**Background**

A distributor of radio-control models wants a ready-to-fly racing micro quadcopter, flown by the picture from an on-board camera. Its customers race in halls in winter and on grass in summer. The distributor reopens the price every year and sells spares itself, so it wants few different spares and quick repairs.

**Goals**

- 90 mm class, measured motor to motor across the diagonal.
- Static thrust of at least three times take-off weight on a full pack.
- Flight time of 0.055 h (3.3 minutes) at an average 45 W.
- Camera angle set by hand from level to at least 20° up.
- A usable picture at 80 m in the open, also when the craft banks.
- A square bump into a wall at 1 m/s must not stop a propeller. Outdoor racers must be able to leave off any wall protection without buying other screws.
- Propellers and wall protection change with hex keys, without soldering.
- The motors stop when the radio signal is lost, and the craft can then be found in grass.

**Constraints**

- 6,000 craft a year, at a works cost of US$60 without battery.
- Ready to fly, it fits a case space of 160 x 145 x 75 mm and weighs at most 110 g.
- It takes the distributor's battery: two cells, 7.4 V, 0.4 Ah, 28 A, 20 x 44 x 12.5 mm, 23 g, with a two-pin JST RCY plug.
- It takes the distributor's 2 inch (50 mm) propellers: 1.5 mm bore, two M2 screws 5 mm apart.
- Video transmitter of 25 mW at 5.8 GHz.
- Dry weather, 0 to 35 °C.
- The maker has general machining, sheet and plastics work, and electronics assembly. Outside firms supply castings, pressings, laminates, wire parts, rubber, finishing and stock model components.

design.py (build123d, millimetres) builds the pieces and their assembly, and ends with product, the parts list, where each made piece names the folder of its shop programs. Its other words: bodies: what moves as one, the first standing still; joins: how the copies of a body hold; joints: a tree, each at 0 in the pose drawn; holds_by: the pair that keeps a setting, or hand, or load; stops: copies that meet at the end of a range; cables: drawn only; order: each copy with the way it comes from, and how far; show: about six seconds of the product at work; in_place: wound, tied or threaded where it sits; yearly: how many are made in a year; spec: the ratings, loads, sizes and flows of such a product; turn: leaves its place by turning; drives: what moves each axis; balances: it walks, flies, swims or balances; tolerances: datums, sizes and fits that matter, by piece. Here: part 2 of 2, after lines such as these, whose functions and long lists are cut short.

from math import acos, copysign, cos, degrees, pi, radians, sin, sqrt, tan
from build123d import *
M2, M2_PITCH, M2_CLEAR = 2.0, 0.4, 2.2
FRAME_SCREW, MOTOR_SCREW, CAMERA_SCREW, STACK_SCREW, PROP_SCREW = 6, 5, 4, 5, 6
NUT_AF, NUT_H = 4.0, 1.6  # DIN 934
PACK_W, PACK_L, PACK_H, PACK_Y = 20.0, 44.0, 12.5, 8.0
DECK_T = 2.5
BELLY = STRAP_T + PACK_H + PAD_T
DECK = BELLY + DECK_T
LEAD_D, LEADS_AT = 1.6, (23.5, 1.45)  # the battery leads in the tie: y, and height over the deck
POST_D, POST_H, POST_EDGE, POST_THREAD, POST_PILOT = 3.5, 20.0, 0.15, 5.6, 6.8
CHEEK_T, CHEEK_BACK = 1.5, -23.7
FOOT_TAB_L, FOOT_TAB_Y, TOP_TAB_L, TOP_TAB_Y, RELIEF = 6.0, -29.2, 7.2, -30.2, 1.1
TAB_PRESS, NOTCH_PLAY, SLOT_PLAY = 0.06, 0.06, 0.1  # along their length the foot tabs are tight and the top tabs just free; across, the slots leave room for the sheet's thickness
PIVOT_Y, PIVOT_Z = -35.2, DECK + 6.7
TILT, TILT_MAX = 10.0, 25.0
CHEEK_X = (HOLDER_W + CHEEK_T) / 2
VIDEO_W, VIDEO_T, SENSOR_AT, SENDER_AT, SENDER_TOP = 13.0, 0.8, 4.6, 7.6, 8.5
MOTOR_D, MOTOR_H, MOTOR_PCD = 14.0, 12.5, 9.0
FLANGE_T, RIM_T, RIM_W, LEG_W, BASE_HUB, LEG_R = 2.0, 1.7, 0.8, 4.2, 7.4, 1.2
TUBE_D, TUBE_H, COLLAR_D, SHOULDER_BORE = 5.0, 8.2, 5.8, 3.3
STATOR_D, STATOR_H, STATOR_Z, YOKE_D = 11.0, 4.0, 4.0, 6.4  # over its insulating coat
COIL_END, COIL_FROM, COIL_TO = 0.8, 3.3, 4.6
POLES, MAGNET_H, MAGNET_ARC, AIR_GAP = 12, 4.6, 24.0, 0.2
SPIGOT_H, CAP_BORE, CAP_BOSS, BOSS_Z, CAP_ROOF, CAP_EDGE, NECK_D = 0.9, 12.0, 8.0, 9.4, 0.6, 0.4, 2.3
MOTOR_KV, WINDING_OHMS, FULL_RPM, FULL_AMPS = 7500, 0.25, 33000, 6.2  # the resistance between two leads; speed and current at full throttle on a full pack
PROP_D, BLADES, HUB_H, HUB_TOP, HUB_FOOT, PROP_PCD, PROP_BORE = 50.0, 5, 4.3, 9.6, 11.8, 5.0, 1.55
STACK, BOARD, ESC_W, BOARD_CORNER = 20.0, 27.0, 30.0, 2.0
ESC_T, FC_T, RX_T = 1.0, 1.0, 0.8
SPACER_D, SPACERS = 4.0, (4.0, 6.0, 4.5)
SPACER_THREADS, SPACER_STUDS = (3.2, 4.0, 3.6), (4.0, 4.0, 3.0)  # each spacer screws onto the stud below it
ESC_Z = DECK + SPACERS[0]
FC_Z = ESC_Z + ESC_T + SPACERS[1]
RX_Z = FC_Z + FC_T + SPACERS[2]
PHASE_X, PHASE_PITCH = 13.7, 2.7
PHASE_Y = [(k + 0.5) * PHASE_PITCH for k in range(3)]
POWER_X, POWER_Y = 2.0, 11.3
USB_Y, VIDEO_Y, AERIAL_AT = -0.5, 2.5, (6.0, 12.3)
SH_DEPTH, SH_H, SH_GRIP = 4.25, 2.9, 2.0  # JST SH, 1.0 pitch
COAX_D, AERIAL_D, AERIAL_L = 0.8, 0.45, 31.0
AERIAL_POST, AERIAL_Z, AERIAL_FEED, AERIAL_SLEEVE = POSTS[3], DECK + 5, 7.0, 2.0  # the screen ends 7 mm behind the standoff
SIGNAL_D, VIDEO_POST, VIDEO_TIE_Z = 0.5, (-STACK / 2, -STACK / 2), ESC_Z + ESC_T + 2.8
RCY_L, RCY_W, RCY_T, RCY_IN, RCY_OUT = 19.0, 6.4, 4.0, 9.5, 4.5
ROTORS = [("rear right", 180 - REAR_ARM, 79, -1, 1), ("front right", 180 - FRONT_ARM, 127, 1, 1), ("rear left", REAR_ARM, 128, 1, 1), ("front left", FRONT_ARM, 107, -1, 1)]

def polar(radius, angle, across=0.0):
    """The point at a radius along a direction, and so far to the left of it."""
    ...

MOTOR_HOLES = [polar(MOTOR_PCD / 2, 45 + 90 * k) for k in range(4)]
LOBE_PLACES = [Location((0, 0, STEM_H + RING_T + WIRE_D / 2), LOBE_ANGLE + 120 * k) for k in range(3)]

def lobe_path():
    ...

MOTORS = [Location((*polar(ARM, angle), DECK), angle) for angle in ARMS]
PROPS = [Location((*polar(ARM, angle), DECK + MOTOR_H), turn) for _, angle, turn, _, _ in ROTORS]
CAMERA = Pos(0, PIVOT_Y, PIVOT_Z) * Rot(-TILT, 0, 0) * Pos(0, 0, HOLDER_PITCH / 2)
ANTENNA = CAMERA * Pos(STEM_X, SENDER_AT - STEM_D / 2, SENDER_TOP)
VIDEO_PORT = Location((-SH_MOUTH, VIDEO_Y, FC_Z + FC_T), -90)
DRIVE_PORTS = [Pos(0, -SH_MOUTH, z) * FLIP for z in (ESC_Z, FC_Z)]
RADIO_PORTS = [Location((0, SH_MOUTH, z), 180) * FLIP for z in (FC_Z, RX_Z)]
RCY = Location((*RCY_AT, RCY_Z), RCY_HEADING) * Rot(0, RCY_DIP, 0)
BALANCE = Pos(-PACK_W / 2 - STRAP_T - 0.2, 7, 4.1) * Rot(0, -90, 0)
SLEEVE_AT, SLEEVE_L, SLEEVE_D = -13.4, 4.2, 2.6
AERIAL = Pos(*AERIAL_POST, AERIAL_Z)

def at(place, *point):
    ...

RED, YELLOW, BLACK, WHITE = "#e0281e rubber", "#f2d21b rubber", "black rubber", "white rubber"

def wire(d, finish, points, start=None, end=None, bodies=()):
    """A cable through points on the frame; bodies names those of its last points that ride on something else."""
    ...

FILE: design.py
def motor_leads(motor):
    """Three leads: from their pads down to the arm, twisted along it, through the sleeve, side by side under the bell and up between the base's legs to the coils."""
    side, fore = (1 if v > 0 else -1 for v in tuple(motor.position)[:2])
    leads, mouth = [], SLEEVE_AT + SLEEVE_L
    for k, (y, finish) in enumerate(zip(PHASE_Y, (RED, YELLOW, BLACK))):
        def twist(x):
            across, up = polar(0.58, 30 + 120 * k + 24 * (x - mouth))
            return at(motor, x, side * fore * across, SLEEVE_D / 2 + up)
        pad = (side * PHASE_X, fore * y, ESC_Z + ESC_T + 0.5)
        drop = (side * (ESC_W / 2 + 3.4 - 0.4 * k), fore * (y + 4.0 - 0.4 * k), ESC_Z - 0.4 + 0.3 * k)
        spread = side * fore * (1, -1, 0)[k]
        leads.append(wire(1.0, finish, [pad, drop, *[twist(mouth - 2.5 * n) for n in range(3, -1, -1)], at(motor, -MOTOR_D / 2 + 0.3, 0.9 * spread, 1.15),
                                        at(motor, -3.9, 0.65 * spread, STATOR_Z - COIL_END - 0.5)], (side, 0.4 * fore, 0)))
    return leads


def link(ports, finishes, loop):
    """A harness from one plug to the plug above it, through points (out from the sockets' mouths, up from the lower plug's wires)."""
    out, wires = facing(ports[0], 0, -1, 0), []
    for k, finish in enumerate(finishes):
        a, b = (at(port, k - (len(finishes) - 1) / 2, 0, SH_H / 2) for port in ports)
        wires.append(wire(SIGNAL_D, finish, [a + out * (SH_GRIP - 0.6), *[a + out * far + Vector(0, 0, up) for far, up in loop], b + out * (SH_GRIP - 0.6)], tuple(out), tuple(-out)))
    return wires


def video_leads():
    """From their plug down to the tie on the front right spacer, which keeps them from the propeller, and inside the standoff to the camera."""
    leads, (x, y) = [], VIDEO_POST
    for k, finish in enumerate((BLACK, RED, WHITE, "#7a5bb5 rubber")):
        out, up = (k // 2 - 0.5) * (SIGNAL_D + 0.02), (k % 2 - 0.5) * (SIGNAL_D + 0.02)
        tied = [(x - SPACER_D / 2 - SIGNAL_D - 0.04 + out, y + along, VIDEO_TIE_Z + up) for along in (0.6, -0.6)]
        leads.append(wire(SIGNAL_D, finish, [at(VIDEO_PORT, k - 1.5, -SH_GRIP + 0.6, SH_H / 2), (-17.6 + 0.55 * k, VIDEO_Y - 2.8, FC_Z + 1.2), (-15.2 + out, -5.5, 27.4 + up), *tied,
                                             (-10.6 + out, -14.8 + out, 23.4 + up), (-5.8 + out, -18.4 + out, 21.4 + up), at(CAMERA, -5.6 + 0.7 * k, SENDER_AT + VIDEO_T, -5)],
                          (-1, 0, 0), tuple(facing(CAMERA, 0, -1, 0)), ["camera"]))
    return leads


def power_leads():
    along = at(RCY, 1, 0, 0) - RCY.position
    leads = []
    for hand, finish in ((1, RED), (-1, BLACK)):
        x, out = hand * POWER_X, -hand * 0.85
        leads.append(wire(LEAD_D, finish, [(x, POWER_Y, ESC_Z + ESC_T + LEAD_D / 2), (1.6 * hand, BOARD / 2 + 1, ESC_Z + ESC_T + LEAD_D / 2), (LEAD_D / 2 * hand, LEADS_AT[0] - 1.5, DECK + LEADS_AT[1] + 0.1),
                                           (LEAD_D / 2 * hand, LEADS_AT[0] + 1.5, DECK + LEADS_AT[1]), (7 + out * 0.4, 32.8 + out, DECK + 0.3), (16.5 + out, 29.5 + out, BELLY - 3),
                                           (23 + out, 21.5 + out, 11.5), at(RCY, 1, 0, -hand * 1.25)], (0, 1, 0), tuple(along)))
        leads.append(wire(LEAD_D, finish, [at(RCY, RCY_L + RCY_OUT - 1, 0, -hand * 1.25), (51.2, -11.6, 2.2 - hand * 1.1), (45.5, -17.5, 2.2 - hand * 0.9), (36.5, -16.5, 3 - hand * 0.9),
                                           (24, -11.8, 5 - hand * 0.9), (PACK_W / 2, PACK_Y - PACK_L / 2 + 3.5, 7.5 - hand)], tuple(along), (-1, 0, 0)))
    for k, finish in enumerate((BLACK, WHITE, RED)):
        leads.append(wire(1.0, finish, [(-PACK_W / 2, PACK_Y - PACK_L / 2 + 3.5, 4.5 + 1.2 * k), (-PACK_W / 2 - 4, PACK_Y - PACK_L / 2 + 9, 4 + 1.2 * k), at(BALANCE, 2.5 * (k - 1), 1, 2)], (-1, 0, 0), (0, 1, 0)))
    return leads


def aerial():
    """The screened lead runs from the receiver to the tie on a tail standoff. The bared quarter wave stands astern in free air, sleeved to the tie's tail, below and between the rear propellers."""
    x = (POST_D + COAX_D) / 2 + 0.02
    feed = at(AERIAL, x, AERIAL_FEED, 0)
    return [wire(COAX_D, BLACK, [(*AERIAL_AT, RX_Z - COAX_D / 2), (5.6, 15.8, RX_Z - 2.4), (4.4, 16.9, 28.5), (1.2, 17.8, 24.9), at(AERIAL, x + 0.5, -2.6, 0.3), at(AERIAL, x, -0.6, 0), at(AERIAL, x, 0.6, 0), at(AERIAL, x, 4, 0), feed], (0, 1, 0)),
            wire(AERIAL_D, WHITE, [feed, feed + Vector(0, AERIAL_L, 0)])]


def copies(name, first, count):
    return [f"{name}-{k}" for k in range(first, first + count)]


def bell_copies(k):
    """All of motor k that turns."""
    return [f"Motor shaft-{k + 1}", f"Bell cap-{k + 1}", f"Rotor ring-{k + 1}", f"Shim-{k + 1}", f"Shaft clip-{k + 1}",
            *copies("Rotor magnet", POLES * k + 1, POLES), *copies("Bearing inner ring", 2 * k + 1, 2)]


def stator_copies(k):
    """All of motor k that stands still."""
    return [f"Motor base-{k + 1}", f"Stator core-{k + 1}", f"Stator winding-{k + 1}", *copies("Bearing outer ring", 2 * k + 1, 2)]


def put(names, way=None, travel=None):
    return {"put": [names] if isinstance(names, str) else names, **({"from": [round(v, 4) for v in way], "travel": travel} if way else {})}


ABOVE, BELOW = (0, 0, 1), (0, 0, -1)


def motor_steps(k):
    return [put(stator_copies(k) + bell_copies(k), ABOVE, 20), {"put": [f"Lead sleeve-{k + 1}"], "in_place": "threaded"}, put(f"Guard-{k + 1}", BELOW, 25), put(copies("Motor screw", 4 * k + 1, 4), BELOW, 10)]


def facing(place, *way):
    return at(place, *way) - place.position


def threads(kind, *runs):
    return [{"male": kind == "male", "d": M2, "pitch": M2_PITCH, "from": list(a), "to": list(b)} for a, b in runs]


def button(length):
    return {"bought": f"button head socket screw M2x{length}, 10.9, nylon patch", "finish": "blackened steel", "material": "steel", "threads": threads("male", ((0, 0, 0), (0, 0, -length)))}


def bought(name, finish, material, grams, **more):
    return {"bought": name, "finish": finish, "material": material, "grams": grams, **more}


def made(folder, material, finish, **more):
    return {"folder": folder, "material": material, "finish": finish, **more}


CARBON, CARBON_LOOK = "phenolic laminate", "#1f2025 plastic"
ORANGE, CHAMPAGNE = "#ff8a00 plastic", "#b99a72 anodised aluminium"
VIDEO_UNIT = "FPV camera 600 TVL with 25 mW 5.8 GHz video transmitter, 5 V 0.25 A"
MOTOR = f"sensorless brushless outrunner motor 1104 {MOTOR_KV} KV 7.4 V 30 W, balanced, with ball bearings and leads"
PROPELLERS = ["Propeller CW-1", "Propeller CCW-1", "Propeller CCW-2", "Propeller CW-2"]
CAMERA_PARTS = ["Camera lens-1", "Lens glass-1", "Video unit-1", "Transmitter can-1", "Channel button-1"]
LOBES = copies("Antenna lobe", 1, 3)
SPIN = 1440

product = {
    "name": "FPV racing micro quadcopter",
    "yearly": 6000,
    "pieces": {
        "Bottom plate": made("bottom_plate", CARBON, CARBON_LOOK),
        "Top plate": made("top_plate", CARBON, CARBON_LOOK),
        "Side plate": made("side_plate", CARBON, CARBON_LOOK),
        "Standoff": made("standoff", "aluminium 6061-T6", "#a8764a anodised aluminium", threads=threads("female", ((0, 0, 0), (0, 0, POST_THREAD)), ((0, 0, POST_H), (0, 0, POST_H - POST_THREAD)))),
        "Guard": made("guard", "PC", ORANGE),
        "Camera holder": made("camera_holder", "aluminium 6061-T6", CHAMPAGNE),
        "Antenna lobe": made("antenna_lobe", "copper", "copper"),
        "Antenna ring": made("antenna_ring", "brass C260", "brass"),
        "Battery pad": made("battery_pad", "foam", "black foam"),
        "Speed controller board": made("speed_controller", "FR4", "black plastic"),
        "Flight controller board": made("flight_controller", "FR4", "black plastic"),
        "Receiver board": made("receiver", "FR4", "black plastic"),
        "Motor base": bought(MOTOR, CHAMPAGNE, "aluminium 6061-T6", 0.6, threads=threads("female", *[((x, y, 0), (x, y, FLANGE_T)) for x, y in MOTOR_HOLES])),
        "Stator core": bought(MOTOR, "#3f8f6b plastic", "electrical steel", 1.4),
        # The turns are drawn as solid coils
        "Stator winding": bought(MOTOR, "copper", "copper", 0.6),
        "Bell cap": bought(MOTOR, CHAMPAGNE, "aluminium 6061-T6", 0.75, threads=threads("female", *[((*polar(PROP_PCD / 2, 90 * k), MOTOR_H), (*polar(PROP_PCD / 2, 90 * k), BOSS_Z)) for k in range(4)])),
        "Rotor ring": bought(MOTOR, "black paint", "mild steel S235", 1.15),
        "Rotor magnet": bought(MOTOR, "nickel", "neodymium", 0.07),
        "Motor shaft": bought(MOTOR, "stainless steel", "stainless steel 420", 0.24),
        "Bearing outer ring": bought(MOTOR, "steel", "bearing steel 100Cr6", 0.09),
        "Bearing inner ring": bought(MOTOR, "steel", "bearing steel 100Cr6", 0.04),
        "Shim": bought(MOTOR, "brass", "brass", 0.005),
        "Shaft clip": bought(MOTOR, "blackened steel", "spring steel", 0.01),
        **{f"Propeller {hand}": bought(f"propeller 2 inch, five blades, {hand}, 1.5 bore, for M2 screws 5 apart", "#ff9d14 plastic", "PC", 1.0) for hand in ("CW", "CCW")},
        "Lead sleeve": bought("heat-shrink sleeve 2.5", "black rubber", "rubber", 0.01),
        "Frame screw": button(FRAME_SCREW),
        # Driven to 0.03 N m, which the guard's foot bears for good (75 N, 13 MPa); the patch locks them
        "Motor screw": button(MOTOR_SCREW),
        "Camera screw": button(CAMERA_SCREW),
        "Stack screw": button(STACK_SCREW),
        "Propeller screw": {"bought": f"ISO4762 M2x{PROP_SCREW} nylon patch", "finish": "blackened steel"},
        **{f"{name} spacer": bought(f"nylon spacer M2, male and female, 4 x {height:g} + {stud:g}", "black plastic", "PA6", 0.015 * height,
                                    threads=threads("female", ((0, 0, 0), (0, 0, thread))) + threads("male", ((0, 0, height), (0, 0, height + stud))))
           for name, height, thread, stud in zip(("Lower", "Middle", "Upper"), SPACERS, SPACER_THREADS, SPACER_STUDS)},
        "Stack nut": bought("nylon hexagon nut M2", "black plastic", "PA6", 0.02, threads=threads("female", ((0, 0, 0), (0, 0, NUT_H)))),
        "Buzzer": bought("magnetic buzzer 9.6 x 9.6 x 6, 5 V 30 mA, self-driven", "#24262c plastic", "PPS", 0.7),
        "USB socket": bought("micro USB B socket", "stainless steel", "stainless steel 304", 0.2),
        "Four way socket": bought("JST SH socket SM04B-SRSS-TB", "white plastic", "PA6", 0.08),
        "Four way plug": bought("JST SH plug SHR-04V-S", "white plastic", "PA6", 0.04),
        "Six way socket": bought("JST SH socket SM06B-SRSS-TB", "white plastic", "PA6", 0.1),
        "Six way plug": bought("JST SH plug SHR-06V-S", "white plastic", "PA6", 0.06),
        "Camera lens": bought(VIDEO_UNIT, "black plastic", "ABS", 1.3),
        "Lens glass": bought(VIDEO_UNIT, "clear", "glass", 0.05),
        "Video unit": bought(VIDEO_UNIT, "#16181c plastic", "FR4", 1.3),
        "Transmitter can": bought(VIDEO_UNIT, "nickel", "nickel silver", 0.25),
        "Channel button": bought(VIDEO_UNIT, "nickel", "nickel silver", 0.03),
        # The stem is drawn with its solder
        "Antenna stem": bought("coaxial cable RG178, 50 ohm, tinned", "tin", "copper", 0.2),
        "Battery": bought("LiPo battery 2S 7.4 V 0.4 Ah 70C with balance lead", "#202226 plastic", "lithium polymer", 23),
        # The strap is long enough to take the mated plugs as well, which the pilot tucks under it before a flight
        "Battery strap": bought("hook and loop strap 10 x 120", "black fabric", "fabric", 0.6, flexible=True),
        "Cable tie": bought("nylon cable tie 1.4 x 60", "black plastic", "PA6", 0.02, flexible=True),
        "Aerial tie": bought("nylon cable tie 1.4 x 60", "black plastic", "PA6", 0.02, flexible=True),
        "Aerial sleeve": bought("heat-shrink sleeve 1.6", "clear", "rubber", 0.03),
        "Video lead tie": bought("nylon cable tie 1.4 x 60", "black plastic", "PA6", 0.02, flexible=True),
        "Power socket": bought("JST RCY receptacle SYR-02T", "#e8384a plastic", "PA6", 0.5),
        "Battery plug": bought("JST RCY plug SYP-02T", "#e8384a plastic", "PA6", 0.3),
        "Balance plug": bought("JST XH plug XHP-3", "white plastic", "PA6", 0.25),
    },
    "bodies": {"frame": ["Bottom plate-1"], **{f"{rotor[0]} rotor": [*bell_copies(k), PROPELLERS[k], *copies("Propeller screw", 2 * k + 1, 2)] for k, rotor in enumerate(ROTORS)},
               "camera": ["Camera holder-1", *copies("Camera screw", 1, 4), *CAMERA_PARTS, "Antenna stem-1", "Antenna ring-1", *LOBES]},
    "joins": [*[[cheek, "Bottom plate-1", "press"] for cheek in copies("Side plate", 1, 2)],
              ["Camera lens-1", "Camera holder-1", "glue"], ["Antenna stem-1", "Video unit-1", "solder"], ["Antenna ring-1", "Antenna stem-1", "solder"],
              *[[lobe, other, "solder"] for lobe in LOBES for other in ("Antenna ring-1", "Antenna stem-1")],
              ["Buzzer-1", "Receiver board-1", "solder"], ["Four way socket-3", "Receiver board-1", "solder"], ["Six way socket-1", "Speed controller board-1", "solder"],
              *[[socket, "Flight controller board-1", "solder"] for socket in ("USB socket-1", "Four way socket-1", "Four way socket-2", "Six way socket-2")],
              # The plugs hold by the friction of their contacts and ribs, and pull out by hand
              *[[f"{kind} way plug-{n}", f"{kind} way socket-{n}", "press"] for kind, count in (("Four", 3), ("Six", 2)) for n in range(1, count + 1)],
              ["Battery plug-1", "Power socket-1", "press"], ["Battery pad-1", "Bottom plate-1", "glue"],
              # The strap closes by hook and loop, and the ties by their ratchets
              ["Battery strap-1", "Battery-1", "tie"], ["Battery strap-1", "Bottom plate-1", "tie"], ["Cable tie-1", "Bottom plate-1", "tie"], ["Aerial tie-1", "Standoff-4", "tie"],
              ["Video lead tie-1", "Middle spacer-3", "tie"]],
    # The ends of the cage's foot tabs, and of their slots
    "tolerances": {"Side plate": {"features": [{"at": [FOOT_TAB_Y - PIVOT_Y + end * (FOOT_TAB_L + TAB_PRESS) / 2, DECK - PIVOT_Z - DECK_T / 2, CHEEK_T / 2], "place": 0.02} for end in (1, -1)]},
                   "Bottom plate": {"features": [{"at": [x, FOOT_TAB_Y + end * FOOT_TAB_L / 2, DECK_T / 2], "place": 0.02} for x in (CHEEK_X, -CHEEK_X) for end in (1, -1)]}},
    "joints": [*[{"name": f"{rotor[0]} rotor", "type": "hinge", "on": "frame", "moves": f"{rotor[0]} rotor", "at": list(at(motor, 0, 0, TUBE_H / 2)), "axis": [0, 0, rotor[3]]}
                 for rotor, motor in zip(ROTORS, MOTORS)],
               {"name": "camera tilt", "type": "hinge", "on": "frame", "moves": "camera", "at": [0, PIVOT_Y, PIVOT_Z], "axis": [-1, 0, 0], "range": [-TILT, TILT_MAX - TILT],
                "holds_by": ["Camera screw-3", "Side plate-1"]}],
    "stops": [{"joint": "camera tilt", "at": end, "between": ["Camera screw-3", "Side plate-1"]} for end in (-TILT, TILT_MAX - TILT)],
    # Direct drive: 1.27 mN m/A, 0.4 A idle, 55,500 rpm unloaded at 7.4 V. Nothing limits the current but the winding, the back EMF and 0.09 ohm of pack and leads.
    # Hover: 1.7 mN m and 1.8 A a rotor at 16,000 rpm, 22 W in all. Full throttle on a full pack: 7.4 mN m and 6.2 A at 33,000 rpm, 100 g a rotor, four times the weight.
    # Each motor stands in its propeller's wash, where it warms by about 20 K in hover (1.7 W lost) and 80 K over the one minute that a pack lasts at full throttle (11 W).
    "drives": [{"joint": f"{rotor[0]} rotor", "by": [f"Stator winding-{k + 1}", f"Rotor ring-{k + 1}"], "rated": 0.0035, "peak": 0.0074, "speed": 333000, "brake": False} for k, rotor in enumerate(ROTORS)],
    "balances": True,
    # Rails
    #   VBAT  7.4 V (6.5 to 8.4), 25 A at full throttle: battery (28 A lasting, 56 A in bursts), RCY plugs, 20 AWG lead, speed controller;
    #         0.5 A of it by a 1 A fuse, the six-way harness and a diode to the flight controller. The diode keeps USB power from the motors.
    #         As on all such racers, the pack has no main fuse or protection board, and the RCY plugs (3 A lasting, as in hover) take the peak in bursts only.
    #         The buzzer warns at 6.5 V; unplugging isolates. The propellers' wash cools the speed controller.
    #   9 V   10 mA: step-up converter on the speed controller; feeds the four gate drivers, which need 5 V, while a punch pulls a low pack down to 4.3 V
    #   5 V   0.45 A: step-down converter on the flight controller; feeds the video unit, the receiver and the buzzer
    #   3.3 V 0.1 A at most: one linear regulator on each board, for its processors, the gyroscope and the radio
    # Loads and inputs
    #   motors 1 to 4: speed controller channels 1 to 4 (a gate driver and six transistors for 12 A lasting, 40 A in pulses), three 28 AWG leads each; rotor position from the back EMF on the same leads.
    #         A punch from hover draws 10 A a motor until it has run up; a blocked motor would draw 22 A, and its channel shuts off as the back EMF fails
    #   throttle 1 to 4 (DShot): flight controller, six-way harness; gyroscope, accelerometer and battery voltage divider on the flight controller
    #   video unit 0.25 A: four-way harness (5 V, ground, video in, video out through the overlay chip)
    #   receiver and buzzer 0.06 A: four-way harness (5 V, ground, serial channels, buzzer); the radio's arming switch or a lost signal stops the motors
    "cables": [*[lead for motor in MOTORS for lead in motor_leads(motor)], *power_leads(), *video_leads(),
               # Both harnesses are 30 mm long over their contacts
               *link(DRIVE_PORTS, (WHITE, WHITE, WHITE, WHITE, BLACK, RED), [(4.8, 0.2), (7.6, 3.2), (7.8, 8.2), (6.0, 10.2), (4.2, 8.6), (2.8, 7.1)]),
               *link(RADIO_PORTS, (RED, BLACK, WHITE, YELLOW), [(3.4, -0.2), (6.6, -1.2), (9.6, 2.2), (8.0, 6.0), (4.0, 5.6)]), *aerial()],
    "order": [put("Bottom plate-1"), *[step for k in range(4) for step in motor_steps(k)],
              put(copies("Stack screw", 1, 4), BELOW, 8), put(copies("Lower spacer", 1, 4), ABOVE, 8),
              {"group": "speed controller", "steps": [put("Speed controller board-1"), put("Six way socket-1", BELOW, 5)]},
              put("@speed controller", ABOVE, 10), put(copies("Middle spacer", 1, 4), ABOVE, 8),
              {"group": "flight controller", "steps": [put("Flight controller board-1"), put(["USB socket-1", "Four way socket-1"], ABOVE, 5), put(["Four way socket-2", "Six way socket-2"], BELOW, 5)]},
              put("@flight controller", ABOVE, 15), put(copies("Upper spacer", 1, 4), ABOVE, 10),
              {"group": "receiver", "steps": [put("Receiver board-1"), put("Buzzer-1", ABOVE, 5), put("Four way socket-3", BELOW, 5)]},
              put("@receiver", ABOVE, 10), put(copies("Stack nut", 1, 4), ABOVE, 5),
              put(copies("Six way plug", 1, 2), (0, -1, 0), 8), put("Four way plug-1", (-1, 0, 0), 8), put(copies("Four way plug", 2, 2), (0, 1, 0), 8), {"put": ["Cable tie-1", "Video lead tie-1"], "in_place": "tied"},
              {"group": "camera cage", "steps": [
                  put(CAMERA_PARTS), put("Camera holder-1", facing(CAMERA, 0, -1, 0), 12), put("Side plate-1", (1, 0, 0), 10), put("Side plate-2", (-1, 0, 0), 10),
                  put(["Camera screw-1", "Camera screw-3"], (1, 0, 0), 8), put(["Camera screw-2", "Camera screw-4"], (-1, 0, 0), 8)]},
              put("@camera cage", ABOVE, 30), put(copies("Standoff", 1, 4), ABOVE, 25), put(copies("Frame screw", 1, 4), BELOW, 10),
              {"put": ["Aerial tie-1"], "in_place": "tied"}, put("Aerial sleeve-1", (0, 1, 0), 35), put("Top plate-1", ABOVE, 10), put(copies("Frame screw", 5, 4), ABOVE, 8),
              {"group": "cloverleaf", "steps": [put("Antenna stem-1"), put("Antenna ring-1", facing(ANTENNA, 0, 0, -1), 18),
                                                *[put(lobe, facing(ANTENNA * place, *-(lobe_path() % 1)), 8) for lobe, place in zip(LOBES, LOBE_PLACES)]]},
              put("@cloverleaf", facing(ANTENNA, 0, 0, 1), 15),
              *[{**put(prop, ABOVE, 12), "turn": {"at": list(place.position), "axis": list(ABOVE), "angle": -21}} for prop, place in zip(PROPELLERS, PROPS) if prop == "Propeller CCW-2"],
              put([prop for prop in PROPELLERS if prop != "Propeller CCW-2"], ABOVE, 12), put(copies("Propeller screw", 1, 8), ABOVE, 10),
              put("Battery pad-1", BELOW, 10), {"put": ["Battery strap-1"], "in_place": "threaded"},
              put("Battery-1", (0, 1, 0), 50), put("Power socket-1", ABOVE, 3), put("Battery plug-1", facing(RCY, 1, 0, 0), 10), put("Balance plug-1", (-1, 0, 0), 10)],
    "show": [{"move": {"camera tilt": -TILT}, "seconds": 0.8}, {"move": {"camera tilt": TILT_MAX - TILT}, "seconds": 0.8},
             {"move": {f"{rotor[0]} rotor": SPIN / 4 for rotor in ROTORS}, "seconds": 1.4}, {"move": {f"{rotor[0]} rotor": 2 * SPIN for rotor in ROTORS}, "seconds": 3, "steady": True}],
    "spec": {"grams": 88, "volts": 7.4, "watts": 45, "run_hours": 0.055},
}
